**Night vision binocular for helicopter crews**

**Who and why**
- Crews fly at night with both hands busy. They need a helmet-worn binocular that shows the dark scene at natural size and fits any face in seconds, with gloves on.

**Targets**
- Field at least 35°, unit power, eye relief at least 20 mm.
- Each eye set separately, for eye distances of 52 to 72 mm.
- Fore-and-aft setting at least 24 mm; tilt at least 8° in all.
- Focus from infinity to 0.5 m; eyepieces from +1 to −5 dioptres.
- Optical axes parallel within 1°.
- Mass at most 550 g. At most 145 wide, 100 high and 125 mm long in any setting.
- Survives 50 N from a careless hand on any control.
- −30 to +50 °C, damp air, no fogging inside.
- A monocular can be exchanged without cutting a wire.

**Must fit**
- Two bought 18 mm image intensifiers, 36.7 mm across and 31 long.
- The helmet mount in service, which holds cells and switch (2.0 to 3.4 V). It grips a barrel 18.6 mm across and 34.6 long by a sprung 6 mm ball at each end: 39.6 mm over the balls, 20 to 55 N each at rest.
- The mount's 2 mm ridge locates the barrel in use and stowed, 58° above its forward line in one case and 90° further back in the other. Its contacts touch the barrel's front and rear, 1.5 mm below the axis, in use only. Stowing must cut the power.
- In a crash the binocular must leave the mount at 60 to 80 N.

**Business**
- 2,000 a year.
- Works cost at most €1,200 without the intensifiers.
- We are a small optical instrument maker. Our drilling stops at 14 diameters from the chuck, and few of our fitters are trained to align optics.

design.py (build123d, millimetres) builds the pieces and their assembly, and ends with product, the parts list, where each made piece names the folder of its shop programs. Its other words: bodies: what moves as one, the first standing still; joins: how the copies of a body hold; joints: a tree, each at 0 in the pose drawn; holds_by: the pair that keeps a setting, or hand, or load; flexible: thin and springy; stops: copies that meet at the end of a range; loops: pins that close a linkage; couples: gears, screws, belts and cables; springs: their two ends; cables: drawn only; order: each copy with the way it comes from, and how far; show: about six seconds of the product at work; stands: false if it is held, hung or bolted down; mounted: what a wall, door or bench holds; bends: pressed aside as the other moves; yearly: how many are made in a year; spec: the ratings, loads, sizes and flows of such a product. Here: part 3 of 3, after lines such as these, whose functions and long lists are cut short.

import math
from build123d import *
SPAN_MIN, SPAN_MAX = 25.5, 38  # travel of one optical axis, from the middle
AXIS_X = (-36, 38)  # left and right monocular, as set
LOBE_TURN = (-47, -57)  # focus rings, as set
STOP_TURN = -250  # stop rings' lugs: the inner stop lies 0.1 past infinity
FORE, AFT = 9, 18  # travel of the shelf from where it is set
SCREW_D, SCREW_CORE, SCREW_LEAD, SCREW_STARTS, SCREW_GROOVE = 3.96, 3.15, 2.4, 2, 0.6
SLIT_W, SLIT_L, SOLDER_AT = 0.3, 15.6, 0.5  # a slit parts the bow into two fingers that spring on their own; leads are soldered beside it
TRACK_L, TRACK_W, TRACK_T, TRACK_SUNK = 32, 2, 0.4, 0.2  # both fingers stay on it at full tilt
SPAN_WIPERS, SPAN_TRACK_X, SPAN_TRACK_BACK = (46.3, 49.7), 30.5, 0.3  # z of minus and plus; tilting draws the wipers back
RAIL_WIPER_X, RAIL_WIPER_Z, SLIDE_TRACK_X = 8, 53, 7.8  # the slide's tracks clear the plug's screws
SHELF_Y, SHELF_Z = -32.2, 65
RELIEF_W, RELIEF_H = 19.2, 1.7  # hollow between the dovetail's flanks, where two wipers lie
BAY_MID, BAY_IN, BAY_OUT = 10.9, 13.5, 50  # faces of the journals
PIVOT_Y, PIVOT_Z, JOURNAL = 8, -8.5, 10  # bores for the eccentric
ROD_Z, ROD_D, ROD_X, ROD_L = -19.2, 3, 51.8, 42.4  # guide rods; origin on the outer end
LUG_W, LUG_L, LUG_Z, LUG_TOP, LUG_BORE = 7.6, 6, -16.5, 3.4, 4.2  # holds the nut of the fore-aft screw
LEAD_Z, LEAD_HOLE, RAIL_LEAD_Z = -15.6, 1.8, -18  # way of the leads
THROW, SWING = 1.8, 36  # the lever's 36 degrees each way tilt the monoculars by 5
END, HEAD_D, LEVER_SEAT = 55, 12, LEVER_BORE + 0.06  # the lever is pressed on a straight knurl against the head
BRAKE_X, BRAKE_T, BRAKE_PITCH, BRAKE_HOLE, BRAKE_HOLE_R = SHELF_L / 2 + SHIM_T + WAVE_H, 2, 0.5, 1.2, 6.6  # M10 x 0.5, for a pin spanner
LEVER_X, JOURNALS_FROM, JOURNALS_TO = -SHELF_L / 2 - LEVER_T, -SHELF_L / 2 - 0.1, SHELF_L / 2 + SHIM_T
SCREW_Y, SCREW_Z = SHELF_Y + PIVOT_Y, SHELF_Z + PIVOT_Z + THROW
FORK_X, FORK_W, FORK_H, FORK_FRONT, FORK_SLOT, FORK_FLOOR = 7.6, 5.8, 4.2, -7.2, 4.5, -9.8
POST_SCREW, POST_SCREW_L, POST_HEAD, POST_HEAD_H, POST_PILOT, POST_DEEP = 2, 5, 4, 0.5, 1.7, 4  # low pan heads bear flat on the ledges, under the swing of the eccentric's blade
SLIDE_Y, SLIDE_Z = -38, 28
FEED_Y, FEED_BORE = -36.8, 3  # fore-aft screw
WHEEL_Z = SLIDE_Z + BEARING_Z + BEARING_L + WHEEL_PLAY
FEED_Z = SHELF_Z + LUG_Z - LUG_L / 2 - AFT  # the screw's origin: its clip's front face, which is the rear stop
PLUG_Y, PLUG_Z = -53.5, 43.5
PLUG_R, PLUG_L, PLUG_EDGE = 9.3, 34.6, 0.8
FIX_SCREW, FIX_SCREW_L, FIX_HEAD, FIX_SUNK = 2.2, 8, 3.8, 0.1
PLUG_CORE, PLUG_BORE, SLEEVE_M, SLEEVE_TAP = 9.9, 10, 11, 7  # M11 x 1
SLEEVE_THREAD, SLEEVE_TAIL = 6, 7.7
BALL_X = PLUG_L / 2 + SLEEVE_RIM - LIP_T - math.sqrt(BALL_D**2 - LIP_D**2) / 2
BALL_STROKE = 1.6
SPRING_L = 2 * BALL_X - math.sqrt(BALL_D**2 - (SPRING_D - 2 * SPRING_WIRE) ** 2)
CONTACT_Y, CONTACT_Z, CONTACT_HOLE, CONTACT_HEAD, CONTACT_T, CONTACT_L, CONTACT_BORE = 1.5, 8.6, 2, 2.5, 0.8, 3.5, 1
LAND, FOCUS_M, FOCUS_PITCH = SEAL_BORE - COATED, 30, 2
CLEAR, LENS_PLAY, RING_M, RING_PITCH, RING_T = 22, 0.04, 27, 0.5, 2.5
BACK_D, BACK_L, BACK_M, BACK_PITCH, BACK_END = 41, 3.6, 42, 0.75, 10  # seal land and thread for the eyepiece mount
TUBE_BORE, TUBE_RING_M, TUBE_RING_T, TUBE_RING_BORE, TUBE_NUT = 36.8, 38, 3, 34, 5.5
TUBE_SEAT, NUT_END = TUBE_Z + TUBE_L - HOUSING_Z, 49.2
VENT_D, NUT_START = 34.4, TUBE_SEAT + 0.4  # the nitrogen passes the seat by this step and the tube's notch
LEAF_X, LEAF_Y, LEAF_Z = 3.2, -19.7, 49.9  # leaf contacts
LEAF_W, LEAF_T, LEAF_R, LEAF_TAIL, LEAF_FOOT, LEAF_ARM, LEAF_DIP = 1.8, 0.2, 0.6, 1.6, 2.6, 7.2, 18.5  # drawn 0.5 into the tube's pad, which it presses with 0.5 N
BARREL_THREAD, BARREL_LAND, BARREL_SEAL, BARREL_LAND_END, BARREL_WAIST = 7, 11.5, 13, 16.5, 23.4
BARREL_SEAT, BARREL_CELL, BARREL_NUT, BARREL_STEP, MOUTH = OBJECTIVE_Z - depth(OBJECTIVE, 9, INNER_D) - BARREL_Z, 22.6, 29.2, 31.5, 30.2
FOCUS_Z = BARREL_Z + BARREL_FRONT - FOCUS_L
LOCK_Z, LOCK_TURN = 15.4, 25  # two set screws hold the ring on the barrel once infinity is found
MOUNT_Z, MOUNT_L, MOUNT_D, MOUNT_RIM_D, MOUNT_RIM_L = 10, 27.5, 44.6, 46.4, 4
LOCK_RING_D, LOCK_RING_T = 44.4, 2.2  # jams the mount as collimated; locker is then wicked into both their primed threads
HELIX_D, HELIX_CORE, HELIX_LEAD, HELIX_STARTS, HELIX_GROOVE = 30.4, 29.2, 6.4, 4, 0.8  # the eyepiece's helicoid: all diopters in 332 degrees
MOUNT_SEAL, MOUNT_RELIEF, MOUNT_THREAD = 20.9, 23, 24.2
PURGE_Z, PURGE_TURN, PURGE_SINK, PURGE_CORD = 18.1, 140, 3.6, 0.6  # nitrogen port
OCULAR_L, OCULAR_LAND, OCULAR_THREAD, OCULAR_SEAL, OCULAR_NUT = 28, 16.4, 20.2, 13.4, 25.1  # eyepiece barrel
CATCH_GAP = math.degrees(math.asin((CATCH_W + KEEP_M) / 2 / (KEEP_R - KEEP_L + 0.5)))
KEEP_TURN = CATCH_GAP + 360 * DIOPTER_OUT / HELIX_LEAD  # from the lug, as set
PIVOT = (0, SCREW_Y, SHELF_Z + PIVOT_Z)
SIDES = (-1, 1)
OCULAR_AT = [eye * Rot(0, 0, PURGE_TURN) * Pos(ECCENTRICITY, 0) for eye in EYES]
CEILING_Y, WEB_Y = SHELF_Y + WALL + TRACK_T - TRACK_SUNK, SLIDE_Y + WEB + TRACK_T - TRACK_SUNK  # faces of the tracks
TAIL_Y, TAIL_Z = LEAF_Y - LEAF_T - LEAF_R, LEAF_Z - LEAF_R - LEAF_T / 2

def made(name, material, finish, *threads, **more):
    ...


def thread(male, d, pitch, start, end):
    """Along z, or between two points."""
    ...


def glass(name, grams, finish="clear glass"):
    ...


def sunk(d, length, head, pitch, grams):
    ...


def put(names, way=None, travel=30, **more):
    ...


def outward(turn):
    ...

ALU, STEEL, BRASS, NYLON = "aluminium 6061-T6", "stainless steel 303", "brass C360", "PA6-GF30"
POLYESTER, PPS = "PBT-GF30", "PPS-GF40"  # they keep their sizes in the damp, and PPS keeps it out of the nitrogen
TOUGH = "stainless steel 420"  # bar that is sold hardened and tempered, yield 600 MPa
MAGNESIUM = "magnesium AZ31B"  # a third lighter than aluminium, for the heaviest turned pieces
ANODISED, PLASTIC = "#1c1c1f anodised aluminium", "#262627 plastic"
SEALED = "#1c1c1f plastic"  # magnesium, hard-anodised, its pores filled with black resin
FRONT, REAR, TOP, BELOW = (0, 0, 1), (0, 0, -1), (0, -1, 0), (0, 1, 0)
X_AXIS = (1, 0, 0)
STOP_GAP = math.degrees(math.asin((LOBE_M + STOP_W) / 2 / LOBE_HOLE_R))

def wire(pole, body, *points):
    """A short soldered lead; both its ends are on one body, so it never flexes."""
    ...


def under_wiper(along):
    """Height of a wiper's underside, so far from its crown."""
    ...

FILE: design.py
def side_of(n):
    """Bodies, joints, leads and steps of the left (1) or right (2) monocular."""
    name, side, x = ("left", "right")[n - 1], SIDES[n - 1], AXIS_X[n - 1]
    one = lambda *pieces: [f"{piece}-{n}" for piece in pieces]
    two = lambda piece: [f"{piece}-{2 * n - 1}", f"{piece}-{2 * n}"]
    out, eye_seal, eye_axis = (side, 0, 0), f"Cell seal-{n + 2}", list(OCULAR_AT[n - 1].position)
    screw, carriage, objective, eyepiece = [f"{name} {body}" for body in ("screw", "carriage", "objective", "eyepiece")]
    objective_stack = one("Rear lens", "Objective spacer", "Rear doublet", "Aperture ring", "Front doublet", "Front spacer", "Front lens", "Lens ring")
    eyepiece_stack = one("Eye lens", "Eye spacer", "Eye doublet", "Eyepiece spacer", "Field lens", "Field ring")
    span = sorted(side * end - x for end in (SPAN_MIN, SPAN_MAX))
    inner, outer = span[::side]
    focus = [STOP_TURN - LOBE_TURN[n - 1] + STOP_GAP, STOP_TURN - LOBE_TURN[n - 1] + 360 - STOP_GAP]
    diopter = [CATCH_GAP - KEEP_TURN, 360 - CATCH_GAP - KEEP_TURN]
    locked = [one("Knob screw", "Span screw"), one("Stop screw", "Focus ring"), one("Keeper screw", "Diopter ring"),
              one("Tube ring", "Housing"), one("Lens ring", "Objective barrel"), one("Field ring", "Eyepiece barrel"), (f"Ball sleeve-{n}", "Plug-1"),
              one("Eyepiece mount", "Housing"), one("Lock ring", "Housing"),  # after collimating
              *[(copy, f"{ring} ring-{n}") for ring in ("Focus", "Diopter") for copy in two(f"{ring} set screw")]]
    leads = [wire(side, "slide", ((0, PLUG_Y + CONTACT_Y, PLUG_Z + side * (CONTACT_Z - CONTACT_L)), (0, 1, -side)), ((side * 0.5, PLUG_Y + 6.5, PLUG_Z), BELOW),
                  ((side * RAIL_WIPER_X, SLIDE_Y - 1, PLUG_Z), BELOW), ((side * RAIL_WIPER_X, WEB_Y - TRACK_T, PLUG_Z), BELOW))]
    for pole, z in zip(SIDES, SPAN_WIPERS):  # the tubes are alike and lie in parallel: the front contact feeds the leaf toward +x on both sides
        rail, rail_z, notch = pole * RAIL_WIPER_X, SHELF_Z + RAIL_LEAD_Z + 0.3 * side, SHELF_Z + LEAD_Z + 0.4 * pole
        leads += [wire(pole, "shelf", ((rail + side * SOLDER_AT, SHELF_Y - RELIEF_H - under_wiper(RAIL_WIPER_Z - rail_z), rail_z), BELOW), ((rail, CEILING_Y + 1, rail_z), BELOW),
                       ((side * BAY_MID, CEILING_Y + 1, notch), out), ((side * (BAY_IN + 0.3), CEILING_Y + 1, notch), out),
                       ((side * (SPAN_TRACK_X - TRACK_L / 2 + 0.3), CEILING_Y, z - SPAN_TRACK_BACK), TOP)),
                  wire(pole, carriage, ((x + pole * LEAF_X, TAIL_Y - LEAF_TAIL, TAIL_Z), TOP), ((x + pole * LEAF_X, SCREW_Y - 2.5, TAIL_Z), TOP),
                       ((x + pole * (LEAF_X + 1), SCREW_Y - FORK_H - under_wiper(LEAF_X + 1), z - pole * SOLDER_AT), TOP))]
    return {
        "bodies": {
            screw: one("Span screw", "Drag ring", "Thrust washer", "E-clip", "Span knob", "Traction disc", "Knob cap", "Knob screw"),  # the knob slips at the stops
            carriage: one("Carriage", "Lead nut", "Housing", "Intensifier", "Tube ring", "Stop ring", "Lock ring", "Eyepiece mount", "Mount seal", "Purge seal", "Purge screw")
            + two("Leaf contact") + two("Potting") + two("Saddle screw") + two("Wiper"),
            objective: objective_stack + one("Objective barrel", "Cell seal", "Focus ring", "Stop screw") + two("Focus set screw"),
            eyepiece: eyepiece_stack + one("Eyepiece barrel", "Diopter ring", "Keeper screw") + [eye_seal] + two("Diopter set screw"),
            f"{name} bush": one("Fork bush"), f"{name} ball": one("Ball")},
        "joins": [[f"Plug contact-{n}", "Plug-1", "glue"], [f"Track-{n + 4}", "Slide-1", "glue"], *[[track, "Frame-1", "glue"] for track in two("Track")],
                  *[[piece, f"Housing-{n}", "glue"] for piece in one("Carriage", "Stop ring") + two("Leaf contact")],
                  *[[piece, f"Carriage-{n}", "glue"] for piece in one("Lead nut") + two("Potting")],
                  *[[*pair, "glue"] for pair in locked],  # a thread locker that tools undo
                  [*one("Front lens", "Objective barrel"), "glue"], [*one("Eye lens", "Eyepiece barrel"), "glue"]],  # sealant round the outer lenses keeps the nitrogen in
        "joints": [
            {"name": f"{name} span", "type": "turn-slide", "on": "tilt", "moves": carriage, "at": [x, SCREW_Y, SCREW_Z], "axis": X_AXIS, "range": {"slide": span}},
            {"name": f"{name} knob", "type": "screw", "on": carriage, "moves": screw, "at": [x, SCREW_Y, SCREW_Z], "axis": X_AXIS, "pitch": SCREW_LEAD,
             "range": sorted(-360 * s / SCREW_LEAD for s in span), "holds_by": [f"Drag ring-{n}", "Eccentric-1"]},
            {"name": f"{name} bush", "type": "slide", "on": "shelf", "moves": f"{name} bush", "at": [x, SCREW_Y, SHELF_Z + ROD_Z], "axis": X_AXIS, "range": span},
            {"name": f"{name} focus", "type": "turn-slide", "on": carriage, "moves": objective, "at": [x, 0, FOCUS_Z], "axis": FRONT,
             "range": {"turn": focus, "slide": [FOCUS_PITCH * turn / 360 for turn in focus]}, "holds_by": one("Cell seal", "Housing")},
            {"name": f"{name} diopter", "type": "screw", "on": carriage, "moves": eyepiece, "at": eye_axis, "axis": FRONT, "pitch": HELIX_LEAD, "range": diopter,
             "holds_by": [eye_seal, f"Eyepiece mount-{n}"]},
            {"name": f"{name} ball", "type": "slide", "on": "slide", "moves": f"{name} ball", "at": [side * BALL_X, PLUG_Y, PLUG_Z], "axis": [-side, 0, 0], "range": [0, BALL_STROKE]}],  # until flush
        "stops": [*[{"joint": f"{name} span.slide", "at": at, "between": [f"Carriage-{n}", "Eccentric-1"]} for at in (inner, outer)],
                  *[{"joint": f"{name} focus.turn", "at": at, "between": one("Stop screw", "Stop ring")} for at in focus],
                  *[{"joint": f"{name} diopter", "at": at, "between": one("Keeper screw", "Eyepiece mount")} for at in diopter],
                  {"joint": f"{name} ball", "at": 0, "between": one("Ball", "Ball sleeve")}],
        "loops": [{"between": [carriage, f"{name} bush"], "type": "slot", "at": [x, SCREW_Y, SHELF_Z + ROD_Z], "axis": X_AXIS, "along": FRONT},
                  {"between": ["tilt", screw], "at": [side * BAY_OUT, SCREW_Y, SCREW_Z], "axis": X_AXIS}],  # the screw's journals, collar and clip
        "couples": [{"follows": f"{name} focus.slide", "drive": f"{name} focus.turn", "ratio": FOCUS_PITCH / 360, "between": one("Objective barrel", "Housing")}],
        "bends": [[f"Wiper-{k}", f"Track-{k}"] for k in (2 * n - 1, 2 * n, n + 4)],
        "cables": leads,
        "order": [
            {"group": objective, "steps": [
                put(one("Objective barrel")), *[put(piece, FRONT, 40) for piece in objective_stack], put(one("Cell seal"), REAR), put(one("Focus ring"), REAR),
                *[put(piece, outward(LOBE_TURN[n - 1] + LOCK_TURN + turn), 8) for piece, turn in zip(two("Focus set screw"), (0, 180))]]},
            {"group": eyepiece, "steps": [put(one("Eyepiece barrel")), *[put(piece, FRONT) for piece in eyepiece_stack + [eye_seal]]]},
            {"group": f"{name} mount", "steps": [
                put(one("Eyepiece mount")), put(one("Mount seal"), FRONT, 10), put("@" + eyepiece, REAR, 20, lead=HELIX_LEAD, at=eye_axis), put(one("Diopter ring"), REAR),
                *[put(piece, outward(PURGE_TURN + KEEP_TURN + turn), 8) for piece, turn in zip(two("Diopter set screw") + one("Keeper screw"), (0, 90, 0))]]},
            {"group": f"{name} monocular", "steps": [
                put(one("Housing")), put(two("Leaf contact"), TOP, 10), put(one("Carriage"), TOP, 15), put(two("Saddle screw"), TOP, 12),
                put(two("Potting"), in_place="poured"), put(one("Lead nut"), X_AXIS, 8),
                put(one("Intensifier"), REAR, 40), put(one("Tube ring"), REAR, 10), put(one("Lock ring"), REAR, 15), put(f"@{name} mount", REAR, 15),
                put(one("Stop ring"), FRONT), put("@" + objective, FRONT), put(one("Stop screw"), FRONT),
                *[put(piece, outward(PURGE_TURN), 8) for piece in one("Purge seal", "Purge screw")],
                put(one("Fork bush"), path=[[0, 0, -5], [0, -15, 0]]), put(two("Wiper"), TOP, 5)]},
            put(f"@{name} monocular", BELOW), put(one("Guide rod"), out, 45), put(two("Rod clip"), BELOW, 20),
            {"group": screw, "steps": [put(one("Span screw")), put(one("Drag ring"), (-side, 0, 0), 50)]},
            put("@" + screw, out, 50, lead=SCREW_LEAD, at=[x, SCREW_Y, SCREW_Z]),
            put(one("Thrust washer"), path=[[-3 * side, 0, 0], [0, 20, 0]]), put(one("E-clip"), BELOW, 20),
            *[put(piece, out, 12) for piece in one("Span knob", "Traction disc", "Knob cap", "Knob screw")]]}


LEFT, RIGHT = side_of(1), side_of(2)
product = {
    "name": "Aviator's night vision binocular",
    "yearly": 2000,
    "pieces": {
        **made("Frame", POLYESTER, PLASTIC),
        **made("Guide rod", TOUGH, "stainless steel"),
        **made("Eccentric", "aluminium 7075-T6", ANODISED, thread(True, JOURNAL, BRAKE_PITCH, JOURNALS_TO, END)),
        **made("Tilt lever", "aluminium 5052-H32", ANODISED),
        **made("Brake nut", STEEL, "blackened steel", thread(False, JOURNAL, BRAKE_PITCH, 0, BRAKE_T)),
        **made("Span screw", TOUGH, "blackened steel"),
        **made("Lead nut", BRASS, "brass"),
        **made("Span knob", ALU, ANODISED),
        **made("Traction disc", "rubber NBR", "black rubber"),
        **made("Knob cap", ALU, ANODISED),
        **made("Carriage", PPS, PLASTIC),
        **made("Fork bush", BRASS, "brass"),
        **made("Wiper", "stainless spring steel 301", "gold", flexible=True),
        **made("Track", "brass C260", "gold"),
        **made("Slide", POLYESTER, PLASTIC),
        **made("Fore-aft screw", TOUGH, "stainless steel"),
        **made("Thumbwheel", ALU, ANODISED),
        **made("Plug", NYLON, PLASTIC, *[thread(False, SLEEVE_M, 1, (side * PLUG_L / 2, 0, 0), (side * (PLUG_L / 2 - SLEEVE_TAP), 0, 0)) for side in SIDES]),
        **made("Ball sleeve", STEEL, "stainless steel", thread(True, SLEEVE_M, 1, -SLEEVE_THREAD, -1.6)),
        **made("Ball spring", "stainless steel 304", "stainless steel"),
        **made("Plug contact", BRASS, "gold"),
        **made("Housing", PPS, PLASTIC, thread(True, BACK_M, BACK_PITCH, BACK_L, BACK_END), thread(False, TUBE_RING_M, BACK_PITCH, 0, TUBE_NUT),
               thread(False, FOCUS_M, FOCUS_PITCH, NUT_START, NUT_END)),
        **made("Leaf contact", "phosphor bronze", "gold", flexible=True),
        **made("Tube ring", ALU, ANODISED, thread(True, TUBE_RING_M, BACK_PITCH, 0, TUBE_RING_T)),
        **made("Stop ring", ALU, "#352c33 anodised aluminium"),
        **made("Objective barrel", MAGNESIUM, SEALED, thread(True, FOCUS_M, FOCUS_PITCH, 0, BARREL_THREAD), thread(False, RING_M, RING_PITCH, BARREL_NUT, BARREL_STEP)),
        **made("Objective spacer", ALU, ANODISED),
        **made("Aperture ring", ALU, ANODISED),
        **made("Front spacer", ALU, ANODISED),
        **made("Lens ring", ALU, ANODISED, thread(True, RING_M, RING_PITCH, 0, RING_T)),
        **made("Focus ring", MAGNESIUM, SEALED),
        **made("Lock ring", ALU, ANODISED, thread(False, BACK_M, BACK_PITCH, 0, LOCK_RING_T)),
        **made("Eyepiece mount", MAGNESIUM, SEALED, thread(False, BACK_M, BACK_PITCH, MOUNT_THREAD, MOUNT_L)),
        **made("Eyepiece barrel", MAGNESIUM, SEALED, thread(False, RING_M, RING_PITCH, OCULAR_NUT, OCULAR_L)),
        **made("Eye spacer", ALU, ANODISED),
        **made("Eyepiece spacer", ALU, ANODISED),
        **made("Field ring", ALU, ANODISED, thread(True, RING_M, RING_PITCH, 0, RING_T)),
        **made("Diopter ring", MAGNESIUM, SEALED),
        "Intensifier": {"bought": "image intensifier module, 18 mm format 10160, 2.7 V 0.05 W", "material": "potted glass and plastic", "finish": "black plastic", "grams": 80},
        "Front lens": glass("meniscus lens 24 mm with minus-blue filter", 3.7, "#c9d59a glass"),
        "Front doublet": glass("cemented meniscus 21 mm", 10.3),
        "Rear doublet": glass("cemented meniscus 21 mm", 7.1),
        "Rear lens": glass("meniscus lens 21 mm", 4.3),
        "Eye lens": glass("biconvex lens 26 mm", 5.9),
        "Eye doublet": glass("cemented meniscus 26 mm", 10.8),
        "Field lens": glass("biconvex lens 26 mm", 3.8),
        "Potting": {"bought": "epoxy potting resin", "material": "epoxy resin", "finish": "black plastic", "grams": 0.01},
        "Wave washer": {"bought": "wave spring washer 10 x 16 x 0.2, for 10 mm shaft, 30 N", "material": "spring steel", "finish": "blackened steel", "grams": 0.19, "flexible": True},
        "Shim": {"bought": "shim ring 10 x 16 x 0.2, DIN 988", "material": "stainless steel 304", "finish": "stainless steel", "grams": 0.19},
        "Wheel pin": {"bought": "slotted spring pin ISO 8752 1 x 10, 0.7 kN", "material": "stainless steel 420", "finish": "stainless steel", "grams": 0.04},
        "Plug screw": sunk(FIX_SCREW, FIX_SCREW_L, FIX_HEAD, 1, 0.2),
        "Saddle screw": {"bought": f"low pan head (wafer) thread-forming screw for plastics {POST_SCREW} x {POST_SCREW_L}, head {POST_HEAD} x {POST_HEAD_H}",
                         "material": "stainless steel 304", "finish": "stainless steel", "grams": 0.15, "threads": [thread(True, POST_SCREW, -0.9, 0, -POST_SCREW_L)]},
        "Ball": {"bought": "BALL 6", "material": "stainless steel 420", "finish": "chrome"},
        "Cell seal": {"bought": "ORING 28x1.5", "material": "rubber EPDM"},
        "Mount seal": {"bought": "ORING 41x1"},
        "Purge seal": {"bought": "ORING 2x0.6"},
        "Drag ring": {"bought": "ORING 4x1"},
        **{name: {"bought": size, "finish": "stainless steel"} for name, size in (
            ("Thrust washer", "ISO7089 M3"), ("E-clip", "DIN6799 2.3"), ("Rod clip", "DIN6799 1.9"), ("Stop screw", "ISO4026 M3x16"))},
        **{name: {"bought": size, "material": "stainless steel 304", "finish": "blackened steel"} for name, size in (
            ("Knob screw", "ISO7380 M2.5x6"), ("Purge screw", "ISO7045 M2x4"), ("Keeper screw", "ISO4026 M3x4"),
            ("Diopter set screw", "ISO4026 M2x3"), ("Focus set screw", "ISO4026 M2x3"))}},
    "bodies": {"slide": ["Slide-1", "Plug-1"], "wheel": ["Thumbwheel-1", "Drag ring-3", "Wheel pin-1", "Fore-aft screw-1", "E-clip-3"],
               "shelf": ["Frame-1", "Lead nut-3", "Guide rod-1", "Guide rod-2", "Shim-1", "Wave washer-1", "Wiper-5", "Wiper-6", *[f"{piece}-{k}" for piece in ("Track", "Rod clip") for k in (1, 2, 3, 4)]],
               "tilt": ["Eccentric-1", "Tilt lever-1", "Brake nut-1"], **LEFT["bodies"], **RIGHT["bodies"]},
    "joins": [["Tilt lever-1", "Eccentric-1", "press"],  # on a knurl, against the head
              ["Brake nut-1", "Eccentric-1", "glue"], ["Lead nut-3", "Frame-1", "glue"],
              ["Wheel pin-1", "Thumbwheel-1", "press"], ["Wheel pin-1", "Fore-aft screw-1", "press"], *LEFT["joins"], *RIGHT["joins"]],
    "joints": [
        {"name": "thumbwheel", "type": "hinge", "on": "slide", "moves": "wheel", "at": [0, FEED_Y, WHEEL_Z], "axis": FRONT, "range": [-360 * FORE / SCREW_LEAD, 360 * AFT / SCREW_LEAD],
         "holds_by": ["Drag ring-3", "Slide-1"]},
        {"name": "fore-aft", "type": "slide", "on": "slide", "moves": "shelf", "at": [0, SHELF_Y, SHELF_Z + LUG_Z], "axis": FRONT, "range": [-AFT, FORE]},
        {"name": "tilt", "type": "hinge", "on": "shelf", "moves": "tilt", "at": PIVOT, "axis": X_AXIS, "range": [-SWING, SWING], "holds_by": ["Wave washer-1", "Brake nut-1"]},
        *LEFT["joints"], *RIGHT["joints"]],
    "stops": [{"joint": "fore-aft", "at": -AFT, "between": ["Frame-1", "E-clip-3"]}, {"joint": "fore-aft", "at": FORE, "between": ["Frame-1", "Slide-1"]},
              *[{"joint": "tilt", "at": side * SWING, "between": ["Tilt lever-1", "Frame-1"]} for side in SIDES], *LEFT["stops"], *RIGHT["stops"]],
    "loops": LEFT["loops"] + RIGHT["loops"],
    "couples": [{"follows": "fore-aft", "drive": "thumbwheel", "ratio": -SCREW_LEAD / 360, "starts": SCREW_STARTS, "between": ["Lead nut-3", "Fore-aft screw-1"]},
                *LEFT["couples"], *RIGHT["couples"]],
    "bends": LEFT["bends"] + RIGHT["bends"],
    "springs": [{"copy": "Ball spring-1", "from": ["left ball", [-SPRING_L / 2, PLUG_Y, PLUG_Z]], "to": ["right ball", [SPRING_L / 2, PLUG_Y, PLUG_Z]]}],
    "cables": LEFT["cables"] + RIGHT["cables"],
    "order": [
        put("Frame-1"), put([f"Track-{k}" for k in (1, 2, 3, 4)], BELOW, 20), put("Lead nut-3", FRONT, 20),
        {"group": "eccentric", "steps": [put("Eccentric-1"), put("Tilt lever-1", X_AXIS, 112)]},
        put("@eccentric", (-1, 0, 0), 112), *[put(piece, X_AXIS, 8) for piece in ("Shim-1", "Wave washer-1", "Brake nut-1")], *LEFT["order"], *RIGHT["order"],
        {"group": "slide", "steps": [
            put("Plug-1"), put("Plug contact-1", FRONT, 8), put("Plug contact-2", REAR, 8), put("Ball spring-1", X_AXIS, 35),
            put("Ball-1", (-1, 0, 0), 10), put("Ball sleeve-1", (-1, 0, 0), 15), put("Ball-2", X_AXIS, 10), put("Ball sleeve-2", X_AXIS, 15),
            put("Slide-1", BELOW, 10), put([f"Plug screw-{k}" for k in (1, 2, 3, 4)], BELOW, 12), put(["Track-5", "Track-6"], BELOW, 8)]},
        {"group": "wheel", "steps": [put("Thumbwheel-1"), put("Drag ring-3", REAR, 5)]},
        put(["Wiper-5", "Wiper-6"], TOP, 5), put("@slide", FRONT, 45), put("@wheel", TOP, 15), put("Fore-aft screw-1", REAR, 45, lead=SCREW_LEAD, at=[0, FEED_Y, FEED_Z]),
        put("Wheel pin-1", TOP, 12), put("E-clip-3", TOP, 8)],
    "show": [
        {"move": {"left knob": -360 * 8 / SCREW_LEAD, "right knob": 360 * 10 / SCREW_LEAD}, "seconds": 1.5},
        {"move": {"thumbwheel": 360 * 14 / SCREW_LEAD}, "seconds": 1.6},
        {"move": {"tilt": SWING}, "seconds": 0.6}, {"move": {"tilt": -SWING}, "seconds": 0.8},
        {"move": {"tilt": 0, "left focus.turn": -180, "right focus.turn": -180}, "seconds": 1},
        {"move": {"left diopter": 180, "right diopter": 180}, "seconds": 0.8}],
    "stands": False, "mounted": ["Plug-1"],  # in use it hangs by its plug from the helmet mount
    "spec": {"size": [128.5, 86, 107], "grams": 550, "volts": 2.7, "watts": 0.1,
             "work": [{"drive": "thumbwheel", "by": "finger", "out": "fore-aft", "travel": FORE + AFT, "newtons": 6}],
             "loads": [{"on": "Frame-1", "newtons": 81, "way": FRONT, "at": [0, 0, SCREW_Z]},  # breakaway at 15 g
                       *[{"on": "Focus ring-2", "newtons": 50, "way": way} for way in (TOP, BELOW)], {"joint": "tilt", "newtons": 50}]},  # a rough hand
}
